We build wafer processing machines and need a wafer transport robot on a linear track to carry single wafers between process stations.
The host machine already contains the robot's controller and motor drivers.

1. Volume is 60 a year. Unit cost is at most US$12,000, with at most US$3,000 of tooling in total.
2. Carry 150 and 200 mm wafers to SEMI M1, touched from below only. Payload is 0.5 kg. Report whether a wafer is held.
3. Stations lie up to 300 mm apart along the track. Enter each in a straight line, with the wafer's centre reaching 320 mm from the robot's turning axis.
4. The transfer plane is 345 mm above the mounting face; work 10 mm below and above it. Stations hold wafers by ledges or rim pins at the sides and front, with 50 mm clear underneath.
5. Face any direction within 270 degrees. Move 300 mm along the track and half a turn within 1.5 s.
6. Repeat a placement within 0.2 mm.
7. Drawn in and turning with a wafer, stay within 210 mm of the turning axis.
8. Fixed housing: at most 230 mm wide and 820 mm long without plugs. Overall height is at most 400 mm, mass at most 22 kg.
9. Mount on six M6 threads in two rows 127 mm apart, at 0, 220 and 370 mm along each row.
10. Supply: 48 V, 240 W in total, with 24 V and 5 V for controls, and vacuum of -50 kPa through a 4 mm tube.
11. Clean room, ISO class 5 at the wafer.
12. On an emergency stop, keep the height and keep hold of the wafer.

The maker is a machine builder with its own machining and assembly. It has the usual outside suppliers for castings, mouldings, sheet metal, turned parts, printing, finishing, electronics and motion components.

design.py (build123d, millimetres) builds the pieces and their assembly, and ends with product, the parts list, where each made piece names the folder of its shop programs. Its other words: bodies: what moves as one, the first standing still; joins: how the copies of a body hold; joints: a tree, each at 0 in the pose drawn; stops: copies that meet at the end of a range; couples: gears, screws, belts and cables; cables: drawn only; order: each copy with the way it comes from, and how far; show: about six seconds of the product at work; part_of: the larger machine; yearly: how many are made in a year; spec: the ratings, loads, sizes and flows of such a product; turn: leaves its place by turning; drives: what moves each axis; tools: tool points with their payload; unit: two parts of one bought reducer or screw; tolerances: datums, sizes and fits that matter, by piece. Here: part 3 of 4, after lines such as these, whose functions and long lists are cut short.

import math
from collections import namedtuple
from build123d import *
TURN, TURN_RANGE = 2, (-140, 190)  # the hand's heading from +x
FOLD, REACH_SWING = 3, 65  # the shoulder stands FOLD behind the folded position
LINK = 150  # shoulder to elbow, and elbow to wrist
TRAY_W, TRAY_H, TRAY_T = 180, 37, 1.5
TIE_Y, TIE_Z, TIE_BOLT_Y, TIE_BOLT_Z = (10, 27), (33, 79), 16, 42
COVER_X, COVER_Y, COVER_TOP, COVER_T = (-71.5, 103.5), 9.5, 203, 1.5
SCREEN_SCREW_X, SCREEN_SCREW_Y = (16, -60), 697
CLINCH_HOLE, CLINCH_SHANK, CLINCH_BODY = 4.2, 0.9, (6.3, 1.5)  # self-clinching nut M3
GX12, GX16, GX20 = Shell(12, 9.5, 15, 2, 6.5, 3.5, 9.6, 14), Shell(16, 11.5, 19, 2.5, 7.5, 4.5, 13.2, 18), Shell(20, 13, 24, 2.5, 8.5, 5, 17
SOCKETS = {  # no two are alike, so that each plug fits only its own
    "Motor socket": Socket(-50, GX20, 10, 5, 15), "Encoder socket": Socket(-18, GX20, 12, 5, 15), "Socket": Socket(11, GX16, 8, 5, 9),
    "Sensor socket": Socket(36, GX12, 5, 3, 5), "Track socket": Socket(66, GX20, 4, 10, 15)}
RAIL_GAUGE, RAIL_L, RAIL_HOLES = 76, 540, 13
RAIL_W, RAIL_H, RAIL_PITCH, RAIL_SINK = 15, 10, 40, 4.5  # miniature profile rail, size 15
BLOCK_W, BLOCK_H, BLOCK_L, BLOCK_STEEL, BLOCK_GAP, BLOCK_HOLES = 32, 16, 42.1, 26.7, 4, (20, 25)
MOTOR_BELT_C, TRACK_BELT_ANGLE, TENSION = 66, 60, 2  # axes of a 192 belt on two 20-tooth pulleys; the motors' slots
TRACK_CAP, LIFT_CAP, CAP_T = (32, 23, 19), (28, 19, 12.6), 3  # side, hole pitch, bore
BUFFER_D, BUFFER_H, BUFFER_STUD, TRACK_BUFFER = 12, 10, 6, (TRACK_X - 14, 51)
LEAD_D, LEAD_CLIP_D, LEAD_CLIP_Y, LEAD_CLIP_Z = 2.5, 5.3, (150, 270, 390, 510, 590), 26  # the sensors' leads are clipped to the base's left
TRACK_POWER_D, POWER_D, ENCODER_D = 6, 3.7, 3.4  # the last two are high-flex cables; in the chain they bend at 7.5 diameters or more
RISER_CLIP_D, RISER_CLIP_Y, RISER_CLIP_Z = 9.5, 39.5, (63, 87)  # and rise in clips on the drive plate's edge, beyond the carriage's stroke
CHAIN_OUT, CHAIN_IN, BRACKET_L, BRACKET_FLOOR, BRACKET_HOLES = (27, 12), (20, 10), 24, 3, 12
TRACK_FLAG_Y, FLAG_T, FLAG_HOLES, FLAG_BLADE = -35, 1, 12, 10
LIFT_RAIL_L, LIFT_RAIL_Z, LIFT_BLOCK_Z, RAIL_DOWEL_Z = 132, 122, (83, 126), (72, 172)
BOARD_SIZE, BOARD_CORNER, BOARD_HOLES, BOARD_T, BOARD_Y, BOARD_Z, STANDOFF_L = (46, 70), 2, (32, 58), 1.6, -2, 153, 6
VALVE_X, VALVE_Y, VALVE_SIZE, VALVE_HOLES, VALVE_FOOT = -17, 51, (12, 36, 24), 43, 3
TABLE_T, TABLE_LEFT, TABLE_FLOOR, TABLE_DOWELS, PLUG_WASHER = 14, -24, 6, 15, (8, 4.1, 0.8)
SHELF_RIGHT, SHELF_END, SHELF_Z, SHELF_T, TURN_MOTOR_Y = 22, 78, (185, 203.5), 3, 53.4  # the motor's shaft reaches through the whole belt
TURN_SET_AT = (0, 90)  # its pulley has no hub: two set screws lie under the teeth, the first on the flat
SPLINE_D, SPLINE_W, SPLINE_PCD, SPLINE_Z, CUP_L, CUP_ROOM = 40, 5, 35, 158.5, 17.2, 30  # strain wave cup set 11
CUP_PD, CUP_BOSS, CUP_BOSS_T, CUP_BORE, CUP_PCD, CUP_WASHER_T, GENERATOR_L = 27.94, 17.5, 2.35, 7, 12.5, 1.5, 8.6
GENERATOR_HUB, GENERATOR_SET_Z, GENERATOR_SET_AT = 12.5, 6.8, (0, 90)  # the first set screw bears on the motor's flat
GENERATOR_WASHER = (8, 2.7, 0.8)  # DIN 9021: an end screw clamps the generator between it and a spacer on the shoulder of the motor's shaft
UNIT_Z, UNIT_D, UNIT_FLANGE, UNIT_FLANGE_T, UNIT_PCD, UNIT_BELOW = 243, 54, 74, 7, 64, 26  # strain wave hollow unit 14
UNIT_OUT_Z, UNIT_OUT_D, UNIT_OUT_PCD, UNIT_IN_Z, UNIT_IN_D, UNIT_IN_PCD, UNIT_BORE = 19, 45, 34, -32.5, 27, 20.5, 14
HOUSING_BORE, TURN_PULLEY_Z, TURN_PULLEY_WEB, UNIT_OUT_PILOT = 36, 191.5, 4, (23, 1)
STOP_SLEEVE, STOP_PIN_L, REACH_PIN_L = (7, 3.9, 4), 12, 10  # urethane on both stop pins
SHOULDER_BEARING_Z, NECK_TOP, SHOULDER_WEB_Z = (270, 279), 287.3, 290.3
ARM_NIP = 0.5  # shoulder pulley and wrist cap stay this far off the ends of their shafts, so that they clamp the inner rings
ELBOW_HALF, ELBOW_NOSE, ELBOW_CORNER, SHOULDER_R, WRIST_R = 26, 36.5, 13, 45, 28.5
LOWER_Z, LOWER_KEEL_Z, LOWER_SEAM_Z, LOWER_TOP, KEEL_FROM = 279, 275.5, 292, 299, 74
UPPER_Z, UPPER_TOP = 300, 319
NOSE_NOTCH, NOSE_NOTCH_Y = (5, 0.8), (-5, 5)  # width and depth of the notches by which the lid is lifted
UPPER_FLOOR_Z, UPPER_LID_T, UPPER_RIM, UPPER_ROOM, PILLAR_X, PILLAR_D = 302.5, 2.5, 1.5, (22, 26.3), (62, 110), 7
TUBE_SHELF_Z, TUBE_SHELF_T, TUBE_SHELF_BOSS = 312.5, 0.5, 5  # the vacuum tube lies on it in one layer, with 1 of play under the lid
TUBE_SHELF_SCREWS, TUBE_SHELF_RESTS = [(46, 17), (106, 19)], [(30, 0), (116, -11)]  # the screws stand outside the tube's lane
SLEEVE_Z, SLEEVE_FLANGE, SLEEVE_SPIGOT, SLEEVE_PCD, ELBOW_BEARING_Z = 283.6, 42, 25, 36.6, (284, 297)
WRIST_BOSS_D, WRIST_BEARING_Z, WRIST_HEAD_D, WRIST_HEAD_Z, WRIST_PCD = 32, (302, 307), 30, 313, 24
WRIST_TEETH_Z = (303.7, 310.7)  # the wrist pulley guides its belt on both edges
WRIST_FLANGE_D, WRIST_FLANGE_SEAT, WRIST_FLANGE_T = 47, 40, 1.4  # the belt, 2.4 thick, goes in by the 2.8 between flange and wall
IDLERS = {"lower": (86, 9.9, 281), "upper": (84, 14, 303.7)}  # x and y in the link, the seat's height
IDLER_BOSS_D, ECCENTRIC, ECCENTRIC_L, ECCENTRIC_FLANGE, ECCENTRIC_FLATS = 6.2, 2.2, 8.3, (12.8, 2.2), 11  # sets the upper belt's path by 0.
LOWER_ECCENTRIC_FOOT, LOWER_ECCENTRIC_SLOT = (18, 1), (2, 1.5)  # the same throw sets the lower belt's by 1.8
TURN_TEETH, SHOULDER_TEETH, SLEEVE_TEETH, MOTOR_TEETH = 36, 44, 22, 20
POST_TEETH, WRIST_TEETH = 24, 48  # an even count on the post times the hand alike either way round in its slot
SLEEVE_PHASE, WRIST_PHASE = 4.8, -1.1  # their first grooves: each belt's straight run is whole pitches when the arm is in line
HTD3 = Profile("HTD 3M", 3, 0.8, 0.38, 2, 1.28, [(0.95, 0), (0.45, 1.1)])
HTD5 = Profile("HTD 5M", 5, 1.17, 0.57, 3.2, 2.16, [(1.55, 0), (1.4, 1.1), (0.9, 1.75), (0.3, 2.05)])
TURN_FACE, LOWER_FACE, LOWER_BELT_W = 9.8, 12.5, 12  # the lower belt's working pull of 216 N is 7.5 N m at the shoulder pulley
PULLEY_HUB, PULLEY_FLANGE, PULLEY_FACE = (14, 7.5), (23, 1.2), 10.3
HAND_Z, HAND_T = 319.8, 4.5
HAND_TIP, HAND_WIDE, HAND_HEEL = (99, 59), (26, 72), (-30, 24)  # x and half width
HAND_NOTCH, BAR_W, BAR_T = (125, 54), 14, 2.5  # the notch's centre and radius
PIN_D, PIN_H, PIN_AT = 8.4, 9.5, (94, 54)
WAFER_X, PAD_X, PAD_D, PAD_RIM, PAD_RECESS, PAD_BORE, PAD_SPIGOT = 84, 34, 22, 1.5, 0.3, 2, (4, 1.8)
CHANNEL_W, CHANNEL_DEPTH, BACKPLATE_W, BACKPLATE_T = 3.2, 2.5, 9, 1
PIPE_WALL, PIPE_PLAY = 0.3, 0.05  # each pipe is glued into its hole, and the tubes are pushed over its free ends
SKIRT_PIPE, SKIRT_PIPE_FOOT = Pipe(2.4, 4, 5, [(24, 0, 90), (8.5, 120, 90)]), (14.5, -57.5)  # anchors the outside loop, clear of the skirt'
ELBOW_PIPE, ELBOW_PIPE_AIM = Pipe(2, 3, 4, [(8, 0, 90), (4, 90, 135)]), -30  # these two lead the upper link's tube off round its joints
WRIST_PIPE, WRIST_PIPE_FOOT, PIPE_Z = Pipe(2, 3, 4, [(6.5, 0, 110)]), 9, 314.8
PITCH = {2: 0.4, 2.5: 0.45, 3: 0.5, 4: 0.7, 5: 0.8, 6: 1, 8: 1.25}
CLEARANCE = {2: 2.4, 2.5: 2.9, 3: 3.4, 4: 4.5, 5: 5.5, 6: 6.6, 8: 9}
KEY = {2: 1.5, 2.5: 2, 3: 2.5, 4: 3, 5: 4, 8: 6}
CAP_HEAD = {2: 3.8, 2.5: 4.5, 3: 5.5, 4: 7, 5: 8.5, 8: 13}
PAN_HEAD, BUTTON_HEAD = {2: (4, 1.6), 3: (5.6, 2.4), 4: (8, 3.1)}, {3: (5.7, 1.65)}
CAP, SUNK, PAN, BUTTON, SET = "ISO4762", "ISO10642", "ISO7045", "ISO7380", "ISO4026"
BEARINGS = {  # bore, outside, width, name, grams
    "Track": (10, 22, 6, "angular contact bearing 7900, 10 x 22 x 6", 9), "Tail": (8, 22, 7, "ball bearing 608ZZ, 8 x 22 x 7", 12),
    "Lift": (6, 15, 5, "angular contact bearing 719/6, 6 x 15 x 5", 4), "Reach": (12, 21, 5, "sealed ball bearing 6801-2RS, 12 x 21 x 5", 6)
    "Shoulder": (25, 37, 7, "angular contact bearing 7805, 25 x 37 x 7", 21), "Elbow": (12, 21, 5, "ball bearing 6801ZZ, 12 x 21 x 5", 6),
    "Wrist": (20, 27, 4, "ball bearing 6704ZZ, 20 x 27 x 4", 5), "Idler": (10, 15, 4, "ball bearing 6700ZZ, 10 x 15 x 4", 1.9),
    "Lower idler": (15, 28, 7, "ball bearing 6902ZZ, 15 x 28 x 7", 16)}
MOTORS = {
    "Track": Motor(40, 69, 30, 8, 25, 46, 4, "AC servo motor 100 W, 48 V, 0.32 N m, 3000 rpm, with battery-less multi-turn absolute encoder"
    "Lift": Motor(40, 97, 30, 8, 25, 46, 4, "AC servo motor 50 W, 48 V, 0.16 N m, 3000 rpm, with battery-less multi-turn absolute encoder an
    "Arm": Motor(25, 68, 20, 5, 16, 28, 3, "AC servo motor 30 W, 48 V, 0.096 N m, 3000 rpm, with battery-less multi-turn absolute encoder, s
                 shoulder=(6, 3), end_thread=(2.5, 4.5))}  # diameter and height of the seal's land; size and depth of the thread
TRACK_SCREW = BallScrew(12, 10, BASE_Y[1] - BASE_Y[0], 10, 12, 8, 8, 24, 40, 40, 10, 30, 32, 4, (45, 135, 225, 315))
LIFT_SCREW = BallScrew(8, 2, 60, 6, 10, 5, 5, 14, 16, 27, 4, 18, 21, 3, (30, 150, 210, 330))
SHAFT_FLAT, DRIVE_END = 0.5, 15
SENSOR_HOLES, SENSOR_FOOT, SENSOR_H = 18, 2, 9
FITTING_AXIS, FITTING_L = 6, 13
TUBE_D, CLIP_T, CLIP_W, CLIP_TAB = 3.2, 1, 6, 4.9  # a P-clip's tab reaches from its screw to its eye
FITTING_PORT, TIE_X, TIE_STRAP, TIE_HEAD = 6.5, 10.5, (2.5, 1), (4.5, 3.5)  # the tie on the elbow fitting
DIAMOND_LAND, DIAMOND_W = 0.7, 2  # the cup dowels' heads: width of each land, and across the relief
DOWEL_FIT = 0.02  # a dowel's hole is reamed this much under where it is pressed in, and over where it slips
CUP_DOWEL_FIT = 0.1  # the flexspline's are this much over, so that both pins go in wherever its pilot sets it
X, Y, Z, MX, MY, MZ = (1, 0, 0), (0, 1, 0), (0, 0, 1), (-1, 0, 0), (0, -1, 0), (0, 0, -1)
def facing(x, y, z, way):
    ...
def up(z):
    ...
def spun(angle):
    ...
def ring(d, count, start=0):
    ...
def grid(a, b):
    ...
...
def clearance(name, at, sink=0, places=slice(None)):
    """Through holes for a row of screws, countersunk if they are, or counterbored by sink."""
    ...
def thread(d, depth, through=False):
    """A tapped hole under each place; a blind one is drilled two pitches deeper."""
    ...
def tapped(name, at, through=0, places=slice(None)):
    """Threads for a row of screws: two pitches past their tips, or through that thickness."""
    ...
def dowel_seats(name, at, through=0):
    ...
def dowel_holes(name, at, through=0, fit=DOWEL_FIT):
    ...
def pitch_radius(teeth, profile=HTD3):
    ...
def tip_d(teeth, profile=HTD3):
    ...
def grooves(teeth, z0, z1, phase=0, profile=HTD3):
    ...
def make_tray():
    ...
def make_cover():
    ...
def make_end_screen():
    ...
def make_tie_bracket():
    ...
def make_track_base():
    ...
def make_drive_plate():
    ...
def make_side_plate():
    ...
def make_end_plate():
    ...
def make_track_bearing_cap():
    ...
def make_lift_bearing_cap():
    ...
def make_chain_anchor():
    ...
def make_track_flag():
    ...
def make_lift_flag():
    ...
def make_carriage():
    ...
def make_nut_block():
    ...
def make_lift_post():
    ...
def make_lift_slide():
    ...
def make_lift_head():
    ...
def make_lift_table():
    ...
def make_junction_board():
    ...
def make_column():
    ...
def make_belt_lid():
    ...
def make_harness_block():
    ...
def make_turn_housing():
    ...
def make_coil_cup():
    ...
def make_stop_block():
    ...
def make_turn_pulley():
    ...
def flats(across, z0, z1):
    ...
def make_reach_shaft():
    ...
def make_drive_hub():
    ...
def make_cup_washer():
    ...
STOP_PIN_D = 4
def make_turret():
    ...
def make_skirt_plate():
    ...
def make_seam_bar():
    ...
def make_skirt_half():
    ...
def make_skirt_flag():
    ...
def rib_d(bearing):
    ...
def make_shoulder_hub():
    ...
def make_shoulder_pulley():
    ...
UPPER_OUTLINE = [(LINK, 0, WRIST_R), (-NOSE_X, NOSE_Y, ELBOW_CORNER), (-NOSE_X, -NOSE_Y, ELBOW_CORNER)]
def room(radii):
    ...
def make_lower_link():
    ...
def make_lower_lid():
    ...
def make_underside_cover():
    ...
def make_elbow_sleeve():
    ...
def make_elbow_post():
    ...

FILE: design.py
def make_upper_link():
    floor, top, (ix, iy, seat) = UPPER_FLOOR_Z - UPPER_Z, UPPER_TOP - UPPER_Z, IDLERS["upper"]
    ledge, boss = top - UPPER_LID_T, WRIST_BEARING_Z[1] + BEARINGS["Wrist"][2]
    with BuildPart() as link:
        prism(band(UPPER_OUTLINE), 0, top)
        prism(band(UPPER_OUTLINE, -UPPER_RIM), ledge, top, CUT)
        for y in NOSE_NOTCH_Y:
            prism(oblong((-LINK, 0), (y - NOSE_NOTCH[0] / 2, y + NOSE_NOTCH[0] / 2)), top - NOSE_NOTCH[1], top, CUT)
        prism(room(UPPER_ROOM), floor, top, CUT)
        rounds(IDLER_BOSS_D, floor, seat - UPPER_Z, [(ix + ECCENTRIC, iy)])
        rounds(PILLAR_D, floor, ledge, [(x, 0) for x in PILLAR_X])
        rounds(TUBE_SHELF_BOSS, floor, TUBE_SHELF_Z - UPPER_Z, TUBE_SHELF_SCREWS + TUBE_SHELF_RESTS)
        rounds(WRIST_BOSS_D, floor, boss - UPPER_Z, [(LINK, 0)])
        rounds(SLEEVE_SPIGOT, 0, floor, mode=CUT)
        lead_in(SLEEVE_SPIGOT, 0, MZ)
        d, upper, rib, lower = BEARINGS["Wrist"][1], WRIST_BEARING_Z[1] - UPPER_Z, rib_d("Wrist"), WRIST_BEARING_Z[0] + BEARINGS["Wrist"][2] - UPPER_Z
        for bore, z0, z1 in ((d, 0, lower), (rib, lower, upper), (d, upper, top)):
            rounds(bore, z0, z1, [(LINK, 0)], CUT)
        lead_in(d, 0, MZ, (LINK, 0))
        lead_in(d, boss - UPPER_Z, Z, (LINK, 0))
        clearance("Sleeve screw", UPPER_AT)
        for name in ("Upper lid screw", "Shelf screw"):
            tapped(name, UPPER_AT)
        tapped("Upper idler screw", UPPER_AT, seat - UPPER_Z)
    return link.part


def make_upper_lid():
    with BuildPart() as lid:
        prism(band(UPPER_OUTLINE, -UPPER_RIM - 0.15), 0, UPPER_LID_T)
        rounds(WRIST_HEAD_D + 1, 0, UPPER_LID_T, [(LINK, 0)], CUT)  # a gap seal round the wrist shaft
        clearance("Upper lid screw", UPPER_LID_AT)
    return lid.part


def make_tube_shelf():
    ix, iy, _ = IDLERS["upper"]
    swing = ECCENTRIC_FLANGE[0] + 2 * ECCENTRIC + 0.8
    with BuildPart() as shelf:
        with BuildSketch():
            add(room([r - 0.5 for r in UPPER_ROOM]))
            add(slot((ix + ECCENTRIC, iy), (ix + ECCENTRIC, 2 * WRIST_R), swing), mode=CUT)
            Circle(tip_d(POST_TEETH) / 2 + 1, mode=CUT)
            with Locations((LINK, 0)):
                Circle(WRIST_FLANGE_SEAT / 2 + 0.6, mode=CUT)  # its rim roofs the belt's way in
        extrude(amount=TUBE_SHELF_T)
        rounds(PILLAR_D + 0.6, 0, TUBE_SHELF_T, [(x, 0) for x in PILLAR_X], CUT)
        clearance("Shelf screw", TUBE_SHELF_AT)
    return shelf.part


def make_eccentric():
    d, top = BEARINGS["Idler"][0], ECCENTRIC_L + ECCENTRIC_FLANGE[1]
    with BuildPart() as bush:
        turned([(0, 0), (d - 0.02, 0, 0.3), (d - 0.02, ECCENTRIC_L), (ECCENTRIC_FLANGE[0], ECCENTRIC_L), (ECCENTRIC_FLANGE[0], top), (0, top)])
        flats(ECCENTRIC_FLATS, ECCENTRIC_L + 0.6, top)
        clearance("Upper idler screw", IDLER_AT["upper"])
    return bush.part


def make_lower_eccentric():
    (d, _, width, *_), (foot, low), (wide, deep) = BEARINGS["Lower idler"], LOWER_ECCENTRIC_FOOT, LOWER_ECCENTRIC_SLOT
    top = low + 2 * width
    with BuildPart() as stud:
        turned([(0, 0), (foot, 0), (foot, low), (d - 0.02, low), (d - 0.02, top, LEAD_IN), (0, top)])
        prism(oblong((-d, d), (-wide / 2, wide / 2)), top - deep, top, CUT)  # a driver turns it while its screw is tightened from below
        tapped("Lower idler screw", IDLER_AT["lower"])
    return stud.part


def make_wrist_pulley():
    tip, land, bore = tip_d(WRIST_TEETH), WRIST_BEARING_Z[1] + BEARINGS["Wrist"][2], BEARINGS["Wrist"][0] + 0.02
    low, (first, last) = UPPER_FLOOR_Z + 0.5, WRIST_TEETH_Z
    with BuildPart() as pulley:
        turned([(WRIST_BOSS_D + 2, low), (WRIST_FLANGE_D, low), (WRIST_FLANGE_D, first), (tip, first), (tip, last), (WRIST_FLANGE_SEAT, last), (WRIST_FLANGE_SEAT, WRIST_HEAD_Z, 0.3),
                (bore, WRIST_HEAD_Z, 0.3), (bore, land), (CAP_LAND_D, land), (CAP_LAND_D, land + 0.5), (WRIST_BOSS_D + 2, land + 0.5)], WRIST_HEAD_Z)
        grooves(WRIST_TEETH, first - WRIST_HEAD_Z, 0, WRIST_PHASE)
        x, y = WRIST_DOWEL_XY
        prism(slot((x, y - 0.15), (x, y + 0.15), WRIST_DOWEL_D + DOWEL_FIT), -1.5, 0, CUT)  # the dowel drives the shaft
    return pulley.part


def make_wrist_flange():
    bore, high = WRIST_FLANGE_SEAT - 0.05, WRIST_FLANGE_T  # pressed on
    with BuildPart() as flange_:
        turned([(bore, 0, 0.3), (WRIST_FLANGE_D, 0, 0.3), (WRIST_FLANGE_D, high, 0.3), (bore, high)])
    return flange_.part


O_RING, GLAND_D, GLAND_DEPTH = (3, 1.5), 6.5, 1.2  # bore and cord, to ISO 3601
WRIST_DOWEL_D, WRIST_DOWEL_L, WRIST_WAY_D, CAP_RECESS_D, CAP_LAND_D, CAP_SPIGOT = 2.5, 12, 2.2, 10.1, 22.2, (10, 1.5)


def make_wrist_shaft():
    d, foot = BEARINGS["Wrist"][0], WRIST_BEARING_Z[0] + ARM_NIP
    with BuildPart() as shaft:
        turned([(0, foot + 1.5), (CAP_RECESS_D, foot + 1.5), (CAP_RECESS_D, foot), (d, foot, LEAD_IN), (d, WRIST_HEAD_Z), (WRIST_HEAD_D, WRIST_HEAD_Z), (WRIST_HEAD_D, HAND_Z, 0.3), (0, HAND_Z)], WRIST_HEAD_Z)
        top = HAND_Z - WRIST_HEAD_Z
        rounds(GLAND_D, top - GLAND_DEPTH, top, mode=CUT)
        rounds(WRIST_WAY_D, PIPE_Z - WRIST_HEAD_Z - 1.1, top, mode=CUT)
        with Locations(facing(0, 0, PIPE_Z - WRIST_HEAD_Z, Y)):
            Cylinder((WRIST_PIPE.d + PIPE_PLAY) / 2, WRIST_HEAD_D, align=LOW, mode=CUT)
        rounds(WRIST_DOWEL_D - DOWEL_FIT, 0, top, [WRIST_DOWEL_XY], CUT)  # this dowel stands out into both pulley and hand
        dowel_seats("Hand dowel", WRIST_SHAFT_AT, top)
        tapped("Hand screw", WRIST_SHAFT_AT, top)
        tapped("Wrist cap screw", WRIST_SHAFT_AT)
    return shaft.part


def make_wrist_cap():
    gap_seal, (spigot, high) = BEARINGS["Wrist"][1] - 1, CAP_SPIGOT
    with BuildPart() as cap:
        turned([(0, -1.7), (gap_seal, -1.7, 0.3), (gap_seal, -0.4), (CAP_LAND_D, -0.4), (CAP_LAND_D, 0), (spigot, 0), (spigot, high, 0.3), (0, high)])
        clearance("Wrist cap screw", WRIST_CAP_AT)
    return cap.part


# ---------------------------------------------------------------- vacuum pipes
def pipe_line(pipe):
    """A pipe's centre line, and the place of its free end."""
    edges, here = [], Location()
    for feed, turn, bend in [*pipe.legs, (pipe.end, 0, 0)]:
        edges.append(Edge.make_line(here.position, (here * Pos(feed, 0, 0)).position))
        arc = [here * Pos(feed, 0, 0) * Rot(turn, 0, 0) * Pos(0, pipe.r, 0) * spun(a) * Pos(0, -pipe.r, 0) for a in (0, bend / 2, bend)]
        if bend:
            edges.append(Edge.make_three_point_arc(*[place.position for place in arc]))
        here = arc[2]
    return Wire(edges), here


def bent_pipe(pipe):
    with BuildPart() as tube:
        with BuildSketch(Plane.YZ):
            Circle(pipe.d / 2)
            Circle(pipe.d / 2 - PIPE_WALL, mode=CUT)
        sweep(path=pipe_line(pipe)[0])
    return tube.part


def make_skirt_pipe():
    return bent_pipe(SKIRT_PIPE)


def make_elbow_pipe():
    return bent_pipe(ELBOW_PIPE)


def make_wrist_pipe():
    return bent_pipe(WRIST_PIPE)


# ---------------------------------------------------------------- hand
PORT_D, PAD_HOLE = 2.4, PAD_SPIGOT[0] + 0.1


def hand_outline():
    side = [(*HAND_HEEL, 15), (*HAND_WIDE, 12), (*HAND_TIP, 2)]
    return outline([(x, -y, r) for x, y, r in side] + side[::-1])


def make_hand():
    with BuildPart() as hand:
        with BuildSketch() as plan:
            add(hand_outline())
            with Locations((HAND_NOTCH[0], 0)):
                Circle(HAND_NOTCH[1], mode=CUT)
            fillet([v for v in plan.vertices().group_by(Axis.X)[-1] if abs(v.Y) < PIN_AT[1]], 2)
        extrude(amount=HAND_T)
        prism(oblong((HAND_TIP[0] - BAR_W - 0.1, LINK), (-LINK, LINK)), 0, BAR_T, CUT)  # rebate for the cross bar
        prism(slot((0, 0), (PAD_X, 0), BACKPLATE_W + 0.3), 0, BACKPLATE_T + 0.05, CUT)  # with room for the glue
        prism(slot((0, 0), (PAD_X, 0), CHANNEL_W), 0, CHANNEL_DEPTH, CUT)
        rounds(PAD_HOLE, 0, HAND_T, [(PAD_X, 0)], CUT)
        clearance("Hand screw", HAND_AT)
        rounds(WRIST_DOWEL_D + DOWEL_FIT, 0, HAND_T, [WRIST_DOWEL_XY, HAND_DOWEL_XY], CUT)
        rounds(CLEARANCE[2.5], 0, HAND_T, PINS, CUT)
    return hand.part


def make_vacuum_pad():
    (spigot, deep), inside = PAD_SPIGOT, PAD_D - 2 * PAD_RIM
    with BuildPart() as pad:
        turned([(PAD_BORE, -deep), (spigot, -deep, 0.3), (spigot, 0), (PAD_D, 0), (PAD_D, PIN_H, 0.3), (inside, PIN_H), (inside, PIN_H - PAD_RECESS), (PAD_BORE, PIN_H - PAD_RECESS)])
    return pad.part


def make_backplate():
    with BuildPart() as plate:
        prism(slot((0, 0), (PAD_X, 0), BACKPLATE_W), 0, BACKPLATE_T)
        rounds(PORT_D, 0, BACKPLATE_T, mode=CUT)
    return plate.part


def make_cross_bar():
    with BuildPart() as bar:
        with BuildSketch():
            add(hand_outline())
            add(oblong((HAND_TIP[0] - BAR_W, LINK), (-LINK, LINK)), mode=Mode.INTERSECT)
        extrude(amount=BAR_T)
        clearance("Guide pin screw", HAND_AT)
    return bar.part


def make_guide_pin():
    r = PIN_D / 2
    with BuildPart() as pin:
        revolve(Plane.XZ * outline([(0, 0), (r, 0), (r, PIN_H, r - 0.4), (0, PIN_H)]), Axis.Z)
        tapped("Guide pin screw", HAND_AT * Pos(*PINS[0], HAND_T), places=slice(1))
    return pin.part


# ---------------------------------------------------------------- bought parts
def hexagon(flats_, z0, z1, mode=ADD):
    prism(outline(ring(flats_ / math.cos(math.pi / 6), 6)), z0, z1, mode)


def make_screw(kind, d, length):
    tip = [(0, -length), (d, -length, 0.12 * d)]
    with BuildPart() as screw:
        if kind == CAP:
            turned([*tip, (d, 0), (CAP_HEAD[d], 0), (CAP_HEAD[d], d, 0.1 * d), (0, d)])
            hexagon(KEY[d], 0.45 * d, d, CUT)
        elif kind == SUNK:
            turned([*tip, (d, -0.62 * d), (2.24 * d, 0), (0, 0)])
            hexagon(0.65 * d, -0.44 * d, 0, CUT)
        elif kind == BUTTON:
            head, high = BUTTON_HEAD[d]
            turned([*tip, (d, 0), (head, 0), (head, 0.15 * high), (0.9 * head, 0.4 * high), (0.45 * head, high), (0, high)])
            hexagon(0.65 * d, 0.35 * high, high, CUT)
        elif kind == SET:
            turned([*tip, (d, 0), (0, 0)])
            hexagon(0.48 * d, -0.39 * length, 0, CUT)
        else:
            head, high = PAN_HEAD[d]
            turned([*tip, (d, 0), (head, 0), (head, 0.45 * high), (0.85 * head, 0.8 * high), (0.6 * head, high), (0, high)])
            for a, b in ((0.45 * d, 0.1 * d), (0.1 * d, 0.45 * d)):
                prism(oblong((-a, a), (-b, b)), 0.4 * high, high, CUT)
    return screw.part


def screws(name):
    screw = make_screw(*SCREWS[name][:3])
    return [place * screw for place in SCREWS[name].places]


def make_tube(outside, inside, length):
    with BuildPart() as tube:
        turned([(inside, 0), (outside, 0), (outside, length), (inside, length)])
    return tube.part


def make_dowel(d, length):
    with BuildPart() as pin:
        turned([(0, 0), (d, 0, 0.1 * d), (d, length, 0.1 * d), (0, length)])
    return pin.part


def make_diamond_pin():
    """The pilot centres the flexspline, so its dowels are relieved toward the axis and bear only round it."""
    row = DOWELS["Cup dowel"]
    side = [(DIAMOND_LAND / 2, -row.d / 2), (DIAMOND_W / 2, 0), (DIAMOND_LAND / 2, row.d / 2), (row.d, row.d / 2), (row.d, -row.d / 2)]
    with BuildPart() as pin:
        turned([(0, 0), (row.d, 0, 0.1 * row.d), (row.d, row.length, 0.1 * row.d), (0, row.length)])
        for angle in (0, 180):
            prism(spun(angle) * outline(side), row.pressed, row.length, CUT)
    return pin.part


def dowels(name, pin=None):
    row = DOWELS[name]
    pin = pin or make_dowel(row.d, row.length)
    return [place * up(-row.pressed) * pin for place in row.places]


def make_clinch_nut():
    d, high = CLINCH_BODY
    with BuildPart() as nut:
        turned([(3, -CLINCH_SHANK), (CLINCH_HOLE, -CLINCH_SHANK), (CLINCH_HOLE, 0), (d, 0), (d, high), (3, high)])
    return nut.part


def make_hex_nut(d, across, high):
    with BuildPart() as nut:
        hexagon(across, 0, high)
        rounds(d, 0, high, mode=CUT)
    return nut.part


def make_lock_nut(d, nose, outside, high):
    with BuildPart() as nut:
        turned([(d, 0), (nose, 0), (nose, 0.2 * high), (outside, 0.2 * high), (outside, high, 0.3), (d, high)])
        with PolarLocations(outside / 2, 2):
            with Locations((0, 0, 0.5 * high)):
                Box(2, 1.5, high, align=LOW, mode=CUT)
    return nut.part


def make_stud():
    with BuildPart() as stud:
        turned([(0, 0), (4, 0), (4, 12, 0.5), (0, 12)])
    return stud.part


def make_standoff(d, across, length):
    with BuildPart() as post:
        hexagon(across, 0, length)
        rounds(d, -6, 0)
        rounds(d, length - min(length - 1.5, 9), length, mode=CUT)
    return post.part


def make_buffer():
    with BuildPart() as buffer:
        turned([(0, -BUFFER_STUD), (4, -BUFFER_STUD, 0.4), (4, 0), (BUFFER_D, 0), (BUFFER_D, BUFFER_H, 1.5), (0, BUFFER_H)])
    return buffer.part


def make_bearing_ring(name, outer):
    d, outside, width, *_ = BEARINGS[name]
    race, lip = d + (outside - d) / 3, outside - (outside - d) / 3
    with BuildPart() as ring_:
        if outer:  # with its balls and shields
            turned([(lip, 0), (outside, 0, 0.3), (outside, width, 0.3), (lip, width), (lip, width - 0.4), (race + 0.1, width - 0.4), (race + 0.1, 0.4), (lip, 0.4)])
        else:
            turned([(d, 0, 0.3), (race, 0), (race, width), (d, width, 0.3)])
    return ring_.part


def rings(name, outer):
    ring_ = make_bearing_ring(name, outer)
    return [place * ring_ for place, *_ in BEARING_AT[name]]


def rail_bar(length, play, mode=ADD):
    w, waist, h = RAIL_W / 2 + play, RAIL_W / 2 - 1.2 + play, RAIL_H
    side = [(w, 0), (w, 0.45 * h), (waist, 0.58 * h), (waist, 0.68 * h), (w, 0.8 * h), (w, h + play, 0.5)]
    extrude(SIDE * outline(side + [(-p[0], *p[1:]) for p in side[::-1]]), amount=length / 2, both=True, mode=mode)


def make_rail(length, holes):
    with BuildPart() as rail:
        rail_bar(length, 0)
        rounds(3.5, 0, RAIL_H, rail_holes(holes), CUT)
        rounds(6, RAIL_H - RAIL_SINK, RAIL_H, rail_holes(holes), CUT)
    return rail.part


def make_block():
    with BuildPart() as block:
        prism(oblong((-BLOCK_STEEL / 2, BLOCK_STEEL / 2), (-BLOCK_W / 2, BLOCK_W / 2)), BLOCK_GAP, BLOCK_H)
        prism(oblong((-BLOCK_L / 2, BLOCK_L / 2), (0.5 - BLOCK_W / 2, BLOCK_W / 2 - 0.5)), BLOCK_GAP, BLOCK_H - 0.6)  # end caps and wipers
        rail_bar(BLOCK_L, 0.05, CUT)
        rounds(3, BLOCK_H - 4, BLOCK_H, grid(*BLOCK_HOLES), CUT)
    return block.part


def shaft_flat(d, z0, z1):
    prism(oblong((d / 2 - SHAFT_FLAT, d), (-d, d)), z0, z1, CUT)


def make_ball_screw(screw, tail):
    """The shoulder lies on z = 0, the driven end above it."""
    lock, end = screw.seat + screw.lock, screw.seat + screw.lock + DRIVE_END
    far = [(0, -screw.thread - 10), (8, -screw.thread - 10, 0.5), *[(d, -screw.thread - z) for d, z in ((8, 7.9), (7.6, 7.9), (7.6, 7), (8, 7), (8, 0))]] if tail else [(0, -screw.thread)]
    with BuildPart() as shaft:
        turned([*far, (screw.d, -screw.thread, 0.4), (screw.d, 0), (screw.journal, 0), (screw.journal, lock, 0.4), (screw.drive, lock), (screw.drive, end, 0.4), (0, end)])
        shaft_flat(screw.drive, lock + 1, end)
    return shaft.part


def make_ball_nut(screw):
    """The flange seats on z = 0, the body stands above it."""
    with BuildPart() as nut:
        with BuildSketch():
            Circle(screw.flange / 2)
            Rectangle(screw.flange, screw.flats, mode=Mode.INTERSECT)
        extrude(amount=-screw.flange_t)
        turned([(0, 0), (screw.nut_d, 0), (screw.nut_d, screw.nut_l - screw.flange_t, 0.8), (0, screw.nut_l - screw.flange_t)])
        rounds(screw.d + 0.1, -screw.flange_t, screw.nut_l, mode=CUT)
        rounds(CLEARANCE[screw.hole], -screw.flange_t, 0, nut_holes(screw), CUT)
    return nut.part


def rotor_profile(motor, play):
    core, back, shaft = 0.45 * motor.side + 2 * play, -0.55 * motor.length - play, motor.shaft + 2 * play
    root = [(shaft, play - 9)]
    if motor.shoulder:
        land, high = motor.shoulder
        root = [(land + 2 * play, play - 9), (land + 2 * play, high), (shaft, high)]
    return [(0, back), (core, back), (core, play - 9), *root, (shaft, motor.shaft_l, 0.4), (0, motor.shaft_l)]


def make_motor_case(motor):
    half, cut, encoder = motor.side / 2, 0.2 * motor.side, 0.3 * motor.length
    with BuildPart() as case:
        prism(oblong((-half, half), (-half, half), 0.09 * motor.side), -8, 0)
        prism(outline([(s * a, t * b) for s, t in ((1, 1), (-1, 1), (-1, -1), (1, -1)) for a, b in ((half, half - cut), (half - cut, half))[::s * t]]), encoder - motor.length, -8)
        turned([(0, -motor.length), (motor.side - 1, -motor.length, 1.5), (motor.side - 1, encoder - motor.length), (0, encoder - motor.length)])  # the encoder's cap
        prism(oblong((-5, 5), (0, half + 6), 1.5), 2 - motor.length, encoder - motor.length - 2)  # keyed socket for power and encoder
        turned([(0, 0), (motor.pilot, 0), (motor.pilot, 2.5, 0.4), (0, 2.5)])
        turned(rotor_profile(motor, 0.05), mode=CUT)
        rounds(motor.screw, -8, 0, motor_holes(motor), CUT)
    return case.part


def make_motor_rotor(motor):
    with BuildPart() as rotor:
        turned(rotor_profile(motor, 0))
        shaft_flat(motor.shaft, 4, motor.shaft_l)
        if motor.end_thread:
            with Locations(up(motor.shaft_l)):
                thread(*motor.end_thread)
    return rotor.part


def make_motor_pulley(bore, low=PULLEY_HUB[1], set_z=PULLEY_HUB[1] / 2, set_at=(0,)):
    """low: the length of its hub."""
    hub, (lip, t), tip = PULLEY_HUB[0], PULLEY_FLANGE, tip_d(MOTOR_TEETH)
    top, boss = low + t + PULLEY_FACE, [(hub, 0), (hub, low)] if low else []
    with BuildPart() as pulley:
        turned([(bore, 0), *boss, (lip, low), (lip, low + t), (tip, low + t), (tip, top), (lip, top), (lip, top + t), (bore, top + t)])
        grooves(MOTOR_TEETH, low + t, top)
        with Locations(*[spun(a) * facing(0, 0, set_z, X) for a in set_at]):
            Cylinder(1.5, hub, align=LOW, mode=CUT)
    return pulley.part


def make_belt(wheels, width, profile=HTD3, roller="Idler"):
    """wheels: (x, y, teeth, angle of a groove), anticlockwise; an idler has no teeth."""
    circles = [(x, y, pitch_radius(teeth, profile) if teeth else -BEARINGS[roller][1] / 2 - profile.back) for x, y, teeth, _ in wheels]
    turns, legs, meshed, run = wraps(circles), [], [], 0
    for k, (circle, (a, b), (*_, teeth, phase)) in enumerate(zip(circles, turns, wheels)):
        if teeth:
            step = math.tau / teeth
            first = (math.radians(phase) + math.pi / 2 - a) % step
            meshed += [run + (first + n * step) * circle[2] for n in range(int((b - a - first) / step) + 1)]
        arc, line = (b - a) * circle[2], math.dist(rim(circle, b), rim(circles[(k + 1) % len(circles)], b))
        legs.append((run, arc, circle, a))
        run += arc + line

    def point(s, depth):
        start, arc, circle, a = [leg for leg in legs if leg[0] <= s % run][-1]
        along = s % run - start
        heading, past = a + min(along, arc) / circle[2], max(along - arc, 0)
        x, y = rim(circle, heading, -profile.land - depth)
        return x + past * math.cos(heading), y + past * math.sin(heading), 0

    teeth = [a + (b - a) * n / count for a, b in zip(meshed, meshed[1:] + [meshed[0] + run]) for count in [round((b - a) / profile.pitch)] for n in range(count)]
    inside = Wire.make_polygon([point(s + side * u, depth) for s in teeth for side in (-1, 1) for u, depth in profile.tooth[::-side]])
    with BuildPart() as belt:
        prism(Face(band(circles, profile.back).outer_wire(), [inside]), -width / 2, width / 2)
    return belt.part


def make_circular_spline():
    with BuildPart() as spline:
        turned([(CUP_PD + 0.06, 0), (SPLINE_D, 0, 0.4), (SPLINE_D, SPLINE_W, 0.4), (CUP_PD + 0.06, SPLINE_W)])
        rounds(CLEARANCE[2.5], 0, SPLINE_W, ring(SPLINE_PCD, 6), CUT)
    return spline.part


def make_flexspline():
    d, low = CUP_PD - 0.2, -CUP_L
    with BuildPart() as cup:
        turned([(CUP_BORE, low), (CUP_BOSS, low), (CUP_BOSS, low + 0.2), (d - 0.3, low + 0.2, 1.2), (d - 0.3, -0.3), (d, 0), (d, SPLINE_W), (d - 1, SPLINE_W), (d - 1, low + 0.55, 1),
                (CUP_BOSS + 0.5, low + 0.55), (CUP_BOSS + 0.5, low + CUP_BOSS_T), (CUP_BORE, low + CUP_BOSS_T)])
        rounds(CLEARANCE[2], low, low + CUP_BOSS_T, ring(CUP_PCD, 6), CUT)
        dowel_holes("Cup dowel", FLEXSPLINE_AT, CUP_BOSS_T, CUP_DOWEL_FIT)  # ordered with these; the screws' grip drives the shaft, and the pins back it up in a crash
    return cup.part


def make_wave_generator():
    bore, d, face = MOTORS["Arm"].shaft, CUP_PD - 1.4, SPLINE_W - 0.3
    with BuildPart() as plug:
        turned([(bore, 0), (d, 0), (d, face), (d - 2, face), (d - 2, face - 1), (d - 5, face - 1), (d - 5, face), (GENERATOR_HUB, face), (GENERATOR_HUB, GENERATOR_L), (bore, GENERATOR_L)])
        with Locations(*[spun(a) * facing(0, 0, GENERATOR_SET_Z, X) for a in GENERATOR_SET_AT]):
            Cylinder(1, 7, align=LOW, mode=CUT)
    return plug.part

def make_unit_housing():
    top = UNIT_OUT_Z - 1
    with BuildPart() as case:
        turned([(18.9, -UNIT_BELOW), (UNIT_D, -UNIT_BELOW, 0.8), (UNIT_D, 0), (UNIT_FLANGE, 0), (UNIT_FLANGE, UNIT_FLANGE_T), (UNIT_D, UNIT_FLANGE_T), (UNIT_D, top, 0.8),
                (UNIT_OUT_D + 0.9, top), (UNIT_OUT_D + 0.9, 2), (18.9, 2)])
        rounds(3.5, 0, UNIT_FLANGE_T, ring(UNIT_PCD, 8), CUT)
    return case.part


def make_unit_output():
    pilot, floor = UNIT_OUT_PILOT[0], UNIT_OUT_Z - UNIT_OUT_PILOT[1]
    with BuildPart() as disc:  # turns on the unit's crossed roller bearing
        turned([(18.9, 2.3), (UNIT_OUT_D, 2.3, 0.5), (UNIT_OUT_D, UNIT_OUT_Z, 0.5), (pilot, UNIT_OUT_Z), (pilot, floor), (18.9, floor)])
        rounds(3, UNIT_OUT_Z - 4.5, UNIT_OUT_Z, ring(UNIT_OUT_PCD, 8), CUT)
    return disc.part


def make_unit_input():
    with BuildPart() as shaft:
        turned([(UNIT_BORE, UNIT_IN_Z), (UNIT_IN_D, UNIT_IN_Z), (UNIT_IN_D, -UNIT_BELOW - 0.4), (18, -UNIT_BELOW - 0.4), (18, UNIT_OUT_Z + 1, 0.5), (UNIT_BORE, UNIT_OUT_Z + 1)])
        rounds(3, UNIT_IN_Z, UNIT_IN_Z + 4.5, ring(UNIT_IN_PCD, 6), CUT)
    return shaft.part


def make_photo_sensor():
    with BuildPart() as sensor:
        prism(slot(*ring(SENSOR_HOLES, 2), 6), 0, SENSOR_FOOT)
        prism(oblong((-5.8, 5.8), (-3, 3)), 0, SENSOR_H)
        prism(oblong((-2.5, 2.5), (-3, 3)), SENSOR_FOOT + 1, SENSOR_H, CUT)
        rounds(3.2, 0, SENSOR_FOOT, ring(SENSOR_HOLES, 2), CUT)
    return sensor.part


VALVE_PORTS, VALVE_BARB = [(11, 7), (-11, 16)], 5  # y and z of inlet and outlet


def make_vacuum_valve():
    w, length, high = VALVE_SIZE
    with BuildPart() as valve:
        prism(slot(*ring(VALVE_HOLES, 2, 90), 8), 0, VALVE_FOOT)
        prism(oblong((-w / 2, w / 2), (-length / 2, length / 2), 1), 0, high - 5)
        prism(oblong((1 - w / 2, w / 2 - 1), (0, length / 2 - 1), 1), 0, high)  # coil and plug
        rounds(3.2, 0, VALVE_FOOT, ring(VALVE_HOLES, 2, 90), CUT)
        with Locations(*[facing(-w / 2, y, z, MX) for y, z in VALVE_PORTS]):
            Cylinder(3.5, VALVE_BARB, align=LOW)
            Cylinder(2.05, VALVE_BARB, align=LOW, mode=CUT)
    return valve.part


def make_elbow_fitting(d, across, axis, length, tube, bore):
    """A banjo elbow: its stud points to -z, the tube leaves along +x."""
    high = axis + across / 2 - 0.3
    with BuildPart() as fitting:
        rounds(d, -0.5 - 0.7 * d, 0)
        rounds(across, 0, high - 1.2)
        hexagon(across - 1, high - 1.2, high)
        with Locations(facing(0, 0, axis, X)):
            Cylinder(tube / 2, length, align=LOW)
            Cylinder(bore / 2, length, align=LOW, mode=CUT)
        rounds(bore + 0.1, -d - 1, axis + bore / 2 + 0.1, mode=CUT)
    return fitting.part


def make_clip(d):
    reach, _, r = eye(d)
    with BuildPart() as clip:
        prism(oblong((-CLIP_W / 2, reach), (-CLIP_W / 2, CLIP_W / 2)), 0, 2 * CLIP_T)
        with Locations(facing(reach, 0, r, Y)):
            Cylinder(r, CLIP_W)
            Cylinder(d / 2, CLIP_W, mode=CUT)
        rounds(CLEARANCE[3], 0, 2 * CLIP_T, mode=CUT)
    return clip.part


def make_o_ring():
    with BuildPart() as seal:
        Torus(sum(O_RING) / 2, O_RING[1] / 2)
    return seal.part


def make_socket(name):
    _, (d, front, flange_d, flange_t, back, cups, inside, _), pins, *_ = SOCKETS[name]
    middle = pins > 5
    with BuildPart() as socket:
        turned([(0, -back), (d, -back), (d, -flange_t), (flange_d, -flange_t), (flange_d, 0), (d, 0), (d, front, 0.4), (inside, front), (inside, 1), (0, 1)])
        rounds(1, -back - cups, front - 2, [(0, 0)] * middle + ring(0.58 * inside, pins - middle))
        prism(oblong((-1.1, 1.1), (inside / 2 - 0.6, inside / 2 + 0.6)), 1, front, CUT)  # keyway
    return socket.part


def make_socket_nut(shell):
    return make_hex_nut(shell.d, shell.nut, 2)


def socket_nuts(shell):
    return [SOCKET_AT[name] * up(TRAY_T) * make_socket_nut(shell) for name, socket in SOCKETS.items() if socket.shell == shell]


def make_chain_bracket():
    """An end of the energy chain: a channel that is open toward the outside of the bend. The first link hinges on y = 0."""
    (wide, high), (inside, clear) = CHAIN_OUT, CHAIN_IN
    with BuildPart() as bracket:
        prism(oblong((-wide / 2, wide / 2), (0, BRACKET_L)), -BRACKET_BACK, high / 2)
        prism(oblong((-inside / 2, inside / 2), (0, BRACKET_L)), -clear / 2, high, CUT)
        clearance("Moving bracket screw", BRACKET_AT[1])
    return bracket.part


def make_wall_tie():
    """Round the track motor's two cables and a web of the tray's wall, whose inside lies on x = 0."""
    (wide, t), (side, high), top, r = TIE_STRAP, TIE_HEAD, TRACK_POWER_D + ENCODER_D, TRACK_POWER_D / 2
    with BuildPart() as tie:
        prism(outline([(-TRAY_T - t, -t, t), (2 * r + t, -t, r + t), (2 * r + t, top + t, r + t), (-TRAY_T - t, top + t, t)]), -wide / 2, wide / 2)
        prism(oblong((t, t + side), (top, top + high), 0.6), -side / 2, side / 2)
        prism(outline([(-TRAY_T, 0), (2 * r, 0, r), (2 * r, top, r), (-TRAY_T, top)]), -side, side, CUT)
    return tie.part


def make_tube_tie():
    (wide, t), (side, high), r = TIE_STRAP, TIE_HEAD, FITTING_PORT / 2
    with BuildPart() as tie:
        rounds(FITTING_PORT + 2 * t, -wide / 2, wide / 2)
        prism(oblong((-side / 2, side / 2), (r, r + high), 0.6), -side / 2, side / 2)
        rounds(FITTING_PORT, -side, side, mode=CUT)
    return tie.part


def make_union():
    with BuildPart() as union:
        turned([(4.1, -12), (8, -12), (8, 12), (4.1, 12), (4.1, 1), (2.5, 1), (2.5, -1), (4.1, -1)])
        hexagon(11, -3, 0)
        rounds(2.5, -3, 0, mode=CUT)
    return union.part


MOTOR_BELT = [(0, 0, MOTOR_TEETH, 0), (MOTOR_BELT_C, 0, MOTOR_TEETH, 0)]
TURN_BELT = [(0, 0, TURN_TEETH, 0), (TURN_MOTOR_Y, 0, MOTOR_TEETH, 0)]
LOWER_BELT = [(0, 0, SHOULDER_TEETH, 90 + FOLD), (LINK, 0, SLEEVE_TEETH, 180 + 2 * FOLD + SLEEVE_PHASE), (*IDLERS["lower"][:2], 0, 0)]
UPPER_BELT = [(0, 0, POST_TEETH, -180 - 2 * FOLD), (LINK, 0, WRIST_TEETH, -90 - FOLD + WRIST_PHASE), (*IDLERS["upper"][:2], 0, 0)]
SKIRT_PIPE_END, ELBOW_PIPE_END, WRIST_PIPE_END = (place * pipe_line(pipe)[1] for place, pipe in ((SKIRT_PIPE_AT, SKIRT_PIPE), (ELBOW_PIPE_AT, ELBOW_PIPE), (WRIST_PIPE_AT, WRIST_PIPE)))
TUBE_TIE_AT = FITTING_AT * Pos(TIE_X, 0, FITTING_AXIS) * SIDE * spun(90)
CLINCH_AT = [facing(x, SCREEN_SCREW_Y, COVER_TOP - COVER_T, MZ) for x in SCREEN_SCREW_X]


def spacer(bearing, levels):
    return BEARINGS[bearing][0] + 2, BEARINGS[bearing][0] + 0.1, span(levels) - BEARINGS[bearing][2]


if __name__ == "__main__":
    bracket, block, buffer, sensor = make_chain_bracket(), make_block(), make_buffer(), make_photo_sensor()
    pulley_8, motor_belt = make_motor_pulley(8), make_belt(MOTOR_BELT, 9)
    arm_case, arm_rotor, nut_m4 = make_motor_case(MOTORS["Arm"]), make_motor_rotor(MOTORS["Arm"]), make_hex_nut(4, 7, 3.2)
    rail, stud, clinch_nut, plug_washer = make_rail(RAIL_L, RAIL_HOLES), make_stud(), make_clinch_nut(), make_tube(*PLUG_WASHER)
    standoff, skirt, seam_bar, skirt_flag = make_standoff(3, 5.5, STANDOFF_L), make_skirt_half(), make_seam_bar(), make_skirt_flag()
    guide_pin, stop_sleeve = make_guide_pin(), make_tube(*STOP_SLEEVE)
    tube_clip, lead_clip, riser_clip, wall_tie = make_clip(TUBE_D), make_clip(LEAD_CLIP_D), make_clip(RISER_CLIP_D), make_wall_tie()
    assembly = Compound(children=[
        TRAY_AT * make_tray(),  # Tray-1
        COVER_AT * make_cover(),  # Cover-1
        SCREEN_AT * make_end_screen(),  # End screen-1
        *[place * clinch_nut for place in CLINCH_AT],  # Screen nut
        TIE_AT * make_tie_bracket(),  # Tie bracket-1
        facing(TRAY_T - TRAY_W / 2, TIE_BOLT_Y, TIE_BOLT_Z, X) * nut_m4,  # Tie nut-1
        *[Pos(x, y, 0) * stud for x, y in STUDS],  # Tray stud
        *[Pos(x, y, LEDGE_Z) * nut_m4 for x, y in STUDS],  # Tray nut
        SOCKET_AT["Motor socket"] * make_socket("Motor socket"),  # Motor socket-1
        SOCKET_AT["Encoder socket"] * make_socket("Encoder socket"),  # Encoder socket-1
        SOCKET_AT["Socket"] * make_socket("Socket"),  # Socket-1
        SOCKET_AT["Sensor socket"] * make_socket("Sensor socket"),  # Sensor socket-1
        SOCKET_AT["Track socket"] * make_socket("Track socket"),  # Track socket-1
        *socket_nuts(GX20),  # Large socket nut
        *socket_nuts(GX16),  # Socket nut
        *socket_nuts(GX12),  # Small socket nut
        UNION_AT * make_union(),  # Vacuum union-1
        UNION_AT * up(TRAY_T) * make_hex_nut(8, 11, 3),  # Union nut-1
        BASE_AT * make_track_base(),  # Track base-1
        *[place * rail for place in RAIL_AT],  # Track rail
        *[place * block for place in BLOCK_AT],  # Track block
        DRIVE_AT * make_drive_plate(),  # Drive plate-1
        SIDE_AT * make_side_plate(),  # Side plate-1
        END_AT * make_end_plate(),  # End plate-1
        END_POST_AT * make_standoff(4, 7, END_POST_L),  # Cover standoff-1
        TRACK_SCREW_AT * up(-CAP_T) * make_track_bearing_cap(),  # Track bearing cap-1
        TRACK_SCREW_AT * spun(TRACK_BELT_ANGLE + 90) * make_ball_screw(TRACK_SCREW, True),  # Track ball screw-1
        TRACK_NUT_AT * make_ball_nut(TRACK_SCREW),  # Track ball nut-1
        TRACK_SCREW_AT * up(TRACK_SCREW.seat) * make_lock_nut(10, 13.6, 16, 7),  # Track lock nut-1
        TAIL_AT * up(BEARINGS["Tail"][2]) * make_tube(10.6, 7.6, 0.8),  # Circlip-1
        TRACK_MOTOR_AT * make_motor_case(MOTORS["Track"]),  # Track motor-1
        TRACK_MOTOR_AT * spun(TRACK_BELT_ANGLE) * make_motor_rotor(MOTORS["Track"]),  # Track rotor-1
        *[place * pulley_8 for place in (MOTOR_PULLEY_AT["Track"], TRACK_PULLEY_AT, MOTOR_PULLEY_AT["Lift"])],  # Pulley bore 8
        LIFT_PULLEY_AT * make_motor_pulley(5),  # Pulley bore 5-1
        MOTOR_PULLEY_AT["Turn"] * make_motor_pulley(5, 0, PULLEY_MID, TURN_SET_AT),  # Turn motor pulley-1
        *[place * up(BELT_MID) * motor_belt for place in (TRACK_BELT_AT, LIFT_BELT_AT)],  # Motor belt
        *[place * buffer for place in BUFFER_AT],  # Buffer
        *[place * sensor for place in SENSOR_AT],  # Photo sensor
        *[place * lead_clip for place in LEAD_CLIP_AT],  # Lead clip
        *[place * riser_clip for place in RISER_CLIP_AT],  # Riser clip
        *[place * wall_tie for place in WALL_TIE_AT],  # Wall tie
        ANCHOR_AT * make_chain_anchor(),  # Chain anchor-1
        *[place * bracket for place in BRACKET_AT],  # Chain bracket
        CARRIAGE_AT * make_carriage(),  # Carriage-1
        TRACK_NUT_AT * make_nut_block(),  # Nut block-1
        TRACK_FLAG_AT * make_track_flag(),  # Track flag-1
        POST_AT * make_lift_post(),  # Lift post-1
        LIFT_RAIL_AT * make_rail(LIFT_RAIL_L, 4),  # Lift rail-1
        *[place * block for place in LIFT_BLOCK_AT],  # Lift block
        SLIDE_AT * make_lift_slide(),  # Lift slide-1
        LIFT_FLAG_AT * make_lift_flag(),  # Lift flag-1
        HEAD_AT * make_lift_head(),  # Lift head-1
        LIFT_SCREW_AT * up(LIFT_SCREW.seat) * make_lift_bearing_cap(),  # Lift bearing cap-1
        LIFT_SCREW_AT * spun(90) * make_ball_screw(LIFT_SCREW, False),  # Lift ball screw-1
        LIFT_NUT_AT * make_ball_nut(LIFT_SCREW),  # Lift ball nut-1
        LIFT_SCREW_AT * up(LIFT_SCREW.seat) * make_lock_nut(6, 8.6, 10.5, 4.5),  # Lift lock nut-1
        LIFT_MOTOR_AT * make_motor_case(MOTORS["Lift"]),  # Lift motor-1
        LIFT_MOTOR_AT * make_motor_rotor(MOTORS["Lift"]),  # Lift rotor-1
        BOARD_AT * make_junction_board(),  # Junction board-1
        *[place * standoff for place in STANDOFF_AT],  # Board standoff
        VALVE_AT * make_vacuum_valve(),  # Vacuum valve-1
        TABLE_AT * make_lift_table(),  # Lift table-1
        *[place * plug_washer for place in PLUG_AT],  # Plug washer
        COLUMN_AT * make_column(),  # Column-1
        BELT_LID_AT * make_belt_lid(),  # Belt lid-1
        HARNESS_AT * make_harness_block(),  # Harness block-1
        *[place * arm_case for place in (TURN_MOTOR_AT, TABLE_AT)],  # Arm motor
        *[place * arm_rotor for place in (TURN_MOTOR_AT * spun(135), TABLE_AT * spun(180))],  # Arm rotor
        SPLINE_AT * make_circular_spline(),  # Circular spline-1
        FLEXSPLINE_AT * make_flexspline(),  # Flexspline-1
        GENERATOR_SPACER_AT * make_tube(*GENERATOR_SPACER),  # Generator spacer-1
        GENERATOR_AT * make_wave_generator(),  # Wave generator-1
        GENERATOR_WASHER_AT * make_tube(*GENERATOR_WASHER),  # Generator washer-1
        CUP_WASHER_AT * make_cup_washer(),  # Cup washer-1
        REACH_SHAFT_AT * make_reach_shaft(),  # Reach shaft-1
        DRIVE_HUB_AT * make_drive_hub(),  # Drive hub-1
        HOUSING_AT * make_turn_housing(),  # Turn housing-1
        COIL_CUP_AT * make_coil_cup(),  # Coil cup-1
        UNIT_AT * make_unit_housing(),  # Turn gear housing-1
        UNIT_AT * spun(TURN) * make_unit_output(),  # Turn gear output-1
        UNIT_AT * make_unit_input(),  # Turn gear input-1
        STOP_BLOCK_AT * make_stop_block(),  # Stop block-1
        TURN_PULLEY_AT * make_turn_pulley(),  # Turn pulley-1
        TURN_PULLEY_AT * up(TURN_FACE / 2) * make_belt(TURN_BELT, 9),  # Turn belt-1
        TURRET_AT * make_turret(),  # Turret-1
        STOP_PIN_AT * make_dowel(STOP_PIN_D, STOP_PIN_L),  # Stop pin-1
        REACH_PIN_AT * make_dowel(STOP_PIN_D, REACH_PIN_L),  # Reach stop pin-1
        *[place * up(0.4) * stop_sleeve for place in (STOP_PIN_AT, REACH_PIN_AT)],  # Stop sleeve
        SKIRT_PLATE_AT * make_skirt_plate(),  # Skirt plate-1
        *[place * seam_bar for place in SEAM_BAR_AT],  # Seam bar
        *[place * skirt for place in SKIRT_AT],  # Skirt half
        *[place * up(-FLAG_T) * skirt_flag for place in SCREWS["Skirt flag screw"].places],  # Skirt flag
        SKIRT_PIPE_AT * make_skirt_pipe(),  # Skirt pipe-1
        *[place * tube_clip for place in TUBE_CLIP_AT],  # Tube clip
        HUB_AT * make_shoulder_hub(),  # Shoulder hub-1
        AXIS * up(SHOULDER_BEARING_Z[0] + BEARINGS["Shoulder"][2]) * make_tube(*spacer("Shoulder", SHOULDER_BEARING_Z)),  # Shoulder spacer-1
        SHOULDER_PULLEY_AT * make_shoulder_pulley(),  # Shoulder pulley-1
        LOWER_AT * make_lower_link(),  # Lower link-1
        LOWER_LID_AT * make_lower_lid(),  # Lower lid-1
        UNDER_AT * make_underside_cover(),  # Underside cover-1
        LOWER * up(SLEEVE_Z + LOWER_FACE / 2) * make_belt(LOWER_BELT, LOWER_BELT_W, HTD5, "Lower idler"),  # Lower belt-1
        IDLER_AT["lower"] * make_lower_eccentric(),  # Lower eccentric-1
        IDLER_AT["upper"] * make_eccentric(),  # Eccentric-1
        SLEEVE_AT * make_elbow_sleeve(),  # Elbow sleeve-1
        ELBOW * up(ELBOW_BEARING_Z[0] + BEARINGS["Elbow"][2]) * make_tube(*spacer("Elbow", ELBOW_BEARING_Z)),  # Elbow spacer-1
        ELBOW_POST_AT * make_elbow_post(),  # Elbow post-1
        ELBOW * up(LOWER_KEEL_Z) * FLIP * make_lock_nut(10, 17.6, 18, 4),  # Elbow nut-1
        FITTING_AT * make_elbow_fitting(5, 9, FITTING_AXIS, FITTING_L, FITTING_PORT, 2.5),  # Elbow fitting-1
        TUBE_TIE_AT * make_tube_tie(),  # Tube tie-1
        ELBOW_PIPE_AT * make_elbow_pipe(),  # Elbow pipe-1
        UPPER_AT * make_upper_link(),  # Upper link-1
        UPPER_LID_AT * make_upper_lid(),  # Upper lid-1
        TUBE_SHELF_AT * make_tube_shelf(),  # Tube shelf-1
        UPPER * up(mid(WRIST_TEETH_Z)) * make_belt(UPPER_BELT, 6),  # Upper belt-1
        WRIST_SHAFT_AT * make_wrist_pulley(),  # Wrist pulley-1
        WRIST * up(WRIST_TEETH_Z[1]) * make_wrist_flange(),  # Wrist flange-1
        WRIST_SHAFT_AT * make_wrist_shaft(),  # Wrist shaft-1

        WRIST_SHAFT_AT * Pos(*WRIST_DOWEL_XY, -1.4) * make_dowel(WRIST_DOWEL_D, WRIST_DOWEL_L),  # Wrist dowel-1
        WRIST * up(WRIST_BEARING_Z[0] + BEARINGS["Wrist"][2]) * make_tube(*spacer("Wrist", WRIST_BEARING_Z)),  # Wrist spacer-1
        WRIST_CAP_AT * make_wrist_cap(),  # Wrist cap-1
        WRIST_PIPE_AT * make_wrist_pipe(),  # Wrist pipe-1
        HAND_AT * up(-GLAND_DEPTH / 2) * make_o_ring(),  # O-ring-1
        HAND_AT * make_hand(),  # Hand-1
        PAD_AT * make_vacuum_pad(),  # Vacuum pad-1
        HAND_AT * make_backplate(),  # Backplate-1
        HAND_AT * make_cross_bar(),  # Cross bar-1
        *[HAND_AT * Pos(x, y, HAND_T) * guide_pin for x, y in PINS],  # Guide pin
        *dowels("Post dowel"),  # Post dowel
        *dowels("Rail dowel"),  # Rail dowel
        *dowels("Table dowel"),  # Table dowel
        *dowels("Cup dowel", make_diamond_pin()),  # Cup dowel
        *dowels("Lid dowel"),  # Lid dowel
        *dowels("Hand dowel"),  # Hand dowel
        *rings("Track", False),  # Track bearing inner ring
        *rings("Track", True),  # Track bearing outer ring
        *rings("Tail", False),  # Tail bearing inner ring
        *rings("Tail", True),  # Tail bearing outer ring
        *rings("Lift", False),  # Lift bearing inner ring
        *rings("Lift", True),  # Lift bearing outer ring
        *rings("Reach", False),  # Reach bearing inner ring
        *rings("Reach", True),  # Reach bearing outer ring
        *rings("Shoulder", False),  # Shoulder bearing inner ring
        *rings("Shoulder", True),  # Shoulder bearing outer ring
        *rings("Elbow", False),  # Elbow bearing inner ring
        *rings("Elbow", True),  # Elbow bearing outer ring
        *rings("Wrist", False),  # Wrist bearing inner ring
        *rings("Wrist", True),  # Wrist bearing outer ring
        *rings("Lower idler", False),  # Lower idler bearing inner ring
        *rings("Lower idler", True),  # Lower idler bearing outer ring
        *rings("Idler", False),  # Idler bearing inner ring
        *rings("Idler", True),  # Idler bearing outer ring
        *screws("Rail screw"),  # Rail screw
        *screws("Drive plate screw"),  # Drive plate screw
        *screws("End plate screw"),  # End plate screw
        *screws("Side screw"),  # Side screw
        *screws("Track cap screw"),  # Track cap screw
        *screws("Track motor screw"),  # Track motor screw
        *screws("Track sensor screw"),  # Track sensor screw
        *screws("Lead clip screw"),  # Lead clip screw
        *screws("Riser clip screw"),  # Riser clip screw
        *screws("Anchor screw"),  # Anchor screw
        *screws("Fixed bracket screw"),  # Fixed bracket screw
        *screws("Tie screw"),  # Tie screw
        *screws("End screw"),  # End screw
        *screws("Cover screw"),  # Cover screw
        *screws("Screen screw"),  # Screen screw
        *screws("Block screw"),  # Block screw
        *screws("Nut block screw"),  # Nut block screw
        *screws("Track nut screw"),  # Track nut screw
        *screws("Post screw"),  # Post screw
        *screws("Lift rail screw"),  # Lift rail screw
        *screws("Head screw"),  # Head screw
        *screws("Lift cap screw"),  # Lift cap screw
        *screws("Lift motor screw"),  # Lift motor screw
        *screws("Lift sensor screw"),  # Lift sensor screw
        *screws("Track flag screw"),  # Track flag screw
        *screws("Moving bracket screw"),  # Moving bracket screw
        *screws("Valve screw"),  # Valve screw
        *screws("Board screw"),  # Board screw
        *screws("Slide screw"),  # Slide screw
        *screws("Lift nut screw"),  # Lift nut screw
        *screws("Lift flag screw"),  # Lift flag screw
        *screws("Table screw"),  # Table screw
        *screws("Column screw"),  # Column screw
        *screws("Reach motor screw"),  # Reach motor screw
        *screws("Spline screw"),  # Spline screw
        *screws("Plug screw"),  # Plug screw
        *screws("Turn motor screw"),  # Turn motor screw
        *screws("Unit screw"),  # Unit screw
        *screws("Stop screw"),  # Stop screw
        *screws("Long stop screw"),  # Long stop screw
        *screws("Housing screw"),  # Housing screw
        *screws("Belt lid screw"),  # Belt lid screw
        *screws("Turn sensor screw"),  # Turn sensor screw
        *screws("Harness screw"),  # Harness screw
        *screws("Coil cup screw"),  # Coil cup screw
        *screws("Coil foot screw"),  # Coil foot screw
        *screws("Turn pulley screw"),  # Turn pulley screw
        *screws("Turret screw"),  # Turret screw
        *screws("Skirt plate screw"),  # Skirt plate screw
        *screws("Seam bar screw"),  # Seam bar screw
        *screws("Skirt screw"),  # Skirt screw
        *screws("Skirt flag screw"),  # Skirt flag screw
        *screws("Tube clip screw"),  # Tube clip screw
        *screws("Shoulder pulley screw"),  # Shoulder pulley screw
        *screws("Generator end screw"),  # Generator end screw
        *screws("Cup screw"),  # Cup screw
        *screws("Hub screw"),  # Hub screw
        *screws("Lower lid screw"),  # Lower lid screw
        *screws("Reach shaft screw"),  # Reach shaft screw
        *screws("Drive hub screw"),  # Drive hub screw
        *screws("Underside screw"),  # Underside screw
        *screws("Lower idler screw"),  # Lower idler screw
        *screws("Upper idler screw"),  # Upper idler screw
        *screws("Sleeve screw"),  # Sleeve screw
        *screws("Upper lid screw"),  # Upper lid screw
        *screws("Shelf screw"),  # Shelf screw
        *screws("Wrist cap screw"),  # Wrist cap screw
        *screws("Hand screw"),  # Hand screw
        *screws("Guide pin screw"),  # Guide pin screw
        *screws("Track motor set screw"),  # Track motor set screw
        *screws("Track pulley set screw"),  # Track pulley set screw
        *screws("Lift motor set screw"),  # Lift motor set screw
        *screws("Lift pulley set screw"),  # Lift pulley set screw
        *screws("Turn motor set screw"),  # Turn motor set screw
        *screws("Generator set screw"),  # Generator set screw
    ])


# ---------------------------------------------------------------- the product
def copies(name, *numbers):
    return [f"{name}-{n}" for n in numbers or (1,)]


def one_each(*names):
    return [f"{name}-1" for name in names]


def point(place, x=0, y=0, z=0):
    return [round(v, 3) for v in (place * Pos(x, y, z)).position]


def heading(place, way=Z):
    return [round(v, 4) for v in (place * Pos(*way)).position - place.position]


def made(material, finish, *names):
    return {name: {"folder": name.lower().replace(" ", "_"), "material": material, "finish": finish} for name in names}


def bought(name, grams, material, finish, threads=(), **more):
    return {"bought": name, "grams": grams, "material": material, "finish": finish, **({"threads": list(threads)} if threads else {}), **more}


def threaded(d, z0, z1, points=((0, 0),), male=False, pitch=None):
    return [{"male": male, "d": d, "pitch": pitch or PITCH[d], "from": [x, y, z0], "to": [x, y, z1]} for x, y in points]


def cross_thread(d, z, bore, hub, angles=(0,)):
    return [{"male": False, "d": d, "pitch": PITCH[d], "from": point(spun(a), hub / 2, 0, z), "to": point(spun(a), bore / 2, 0, z)} for a in angles]


def motor_pieces(kind):
    motor = MOTORS[kind]
    end = threaded(motor.end_thread[0], motor.shaft_l, motor.shaft_l - motor.end_thread[1]) if motor.end_thread else ()
    return {f"{kind} motor": bought(motor.name, 0.8 * motor.grams, ALUMINIUM, "black paint", threaded(motor.screw, 0, -8, motor_holes(motor))),
            f"{kind} rotor": bought(motor.name, 0.2 * motor.grams, STEEL, "steel", end)}


def ball_screw_pieces(kind, screw, pitch, grams):
    name = f"ball screw {screw.d} x {screw.lead}, C5, {screw.thread} long, with flanged nut and machined ends"
    return {f"{kind} ball screw": bought(name, grams[0], STEEL, "steel", threaded(screw.journal, screw.seat + screw.lock, screw.seat - 1, male=True, pitch=pitch)),
            f"{kind} ball nut": bought(name, grams[1], STEEL, "steel")}
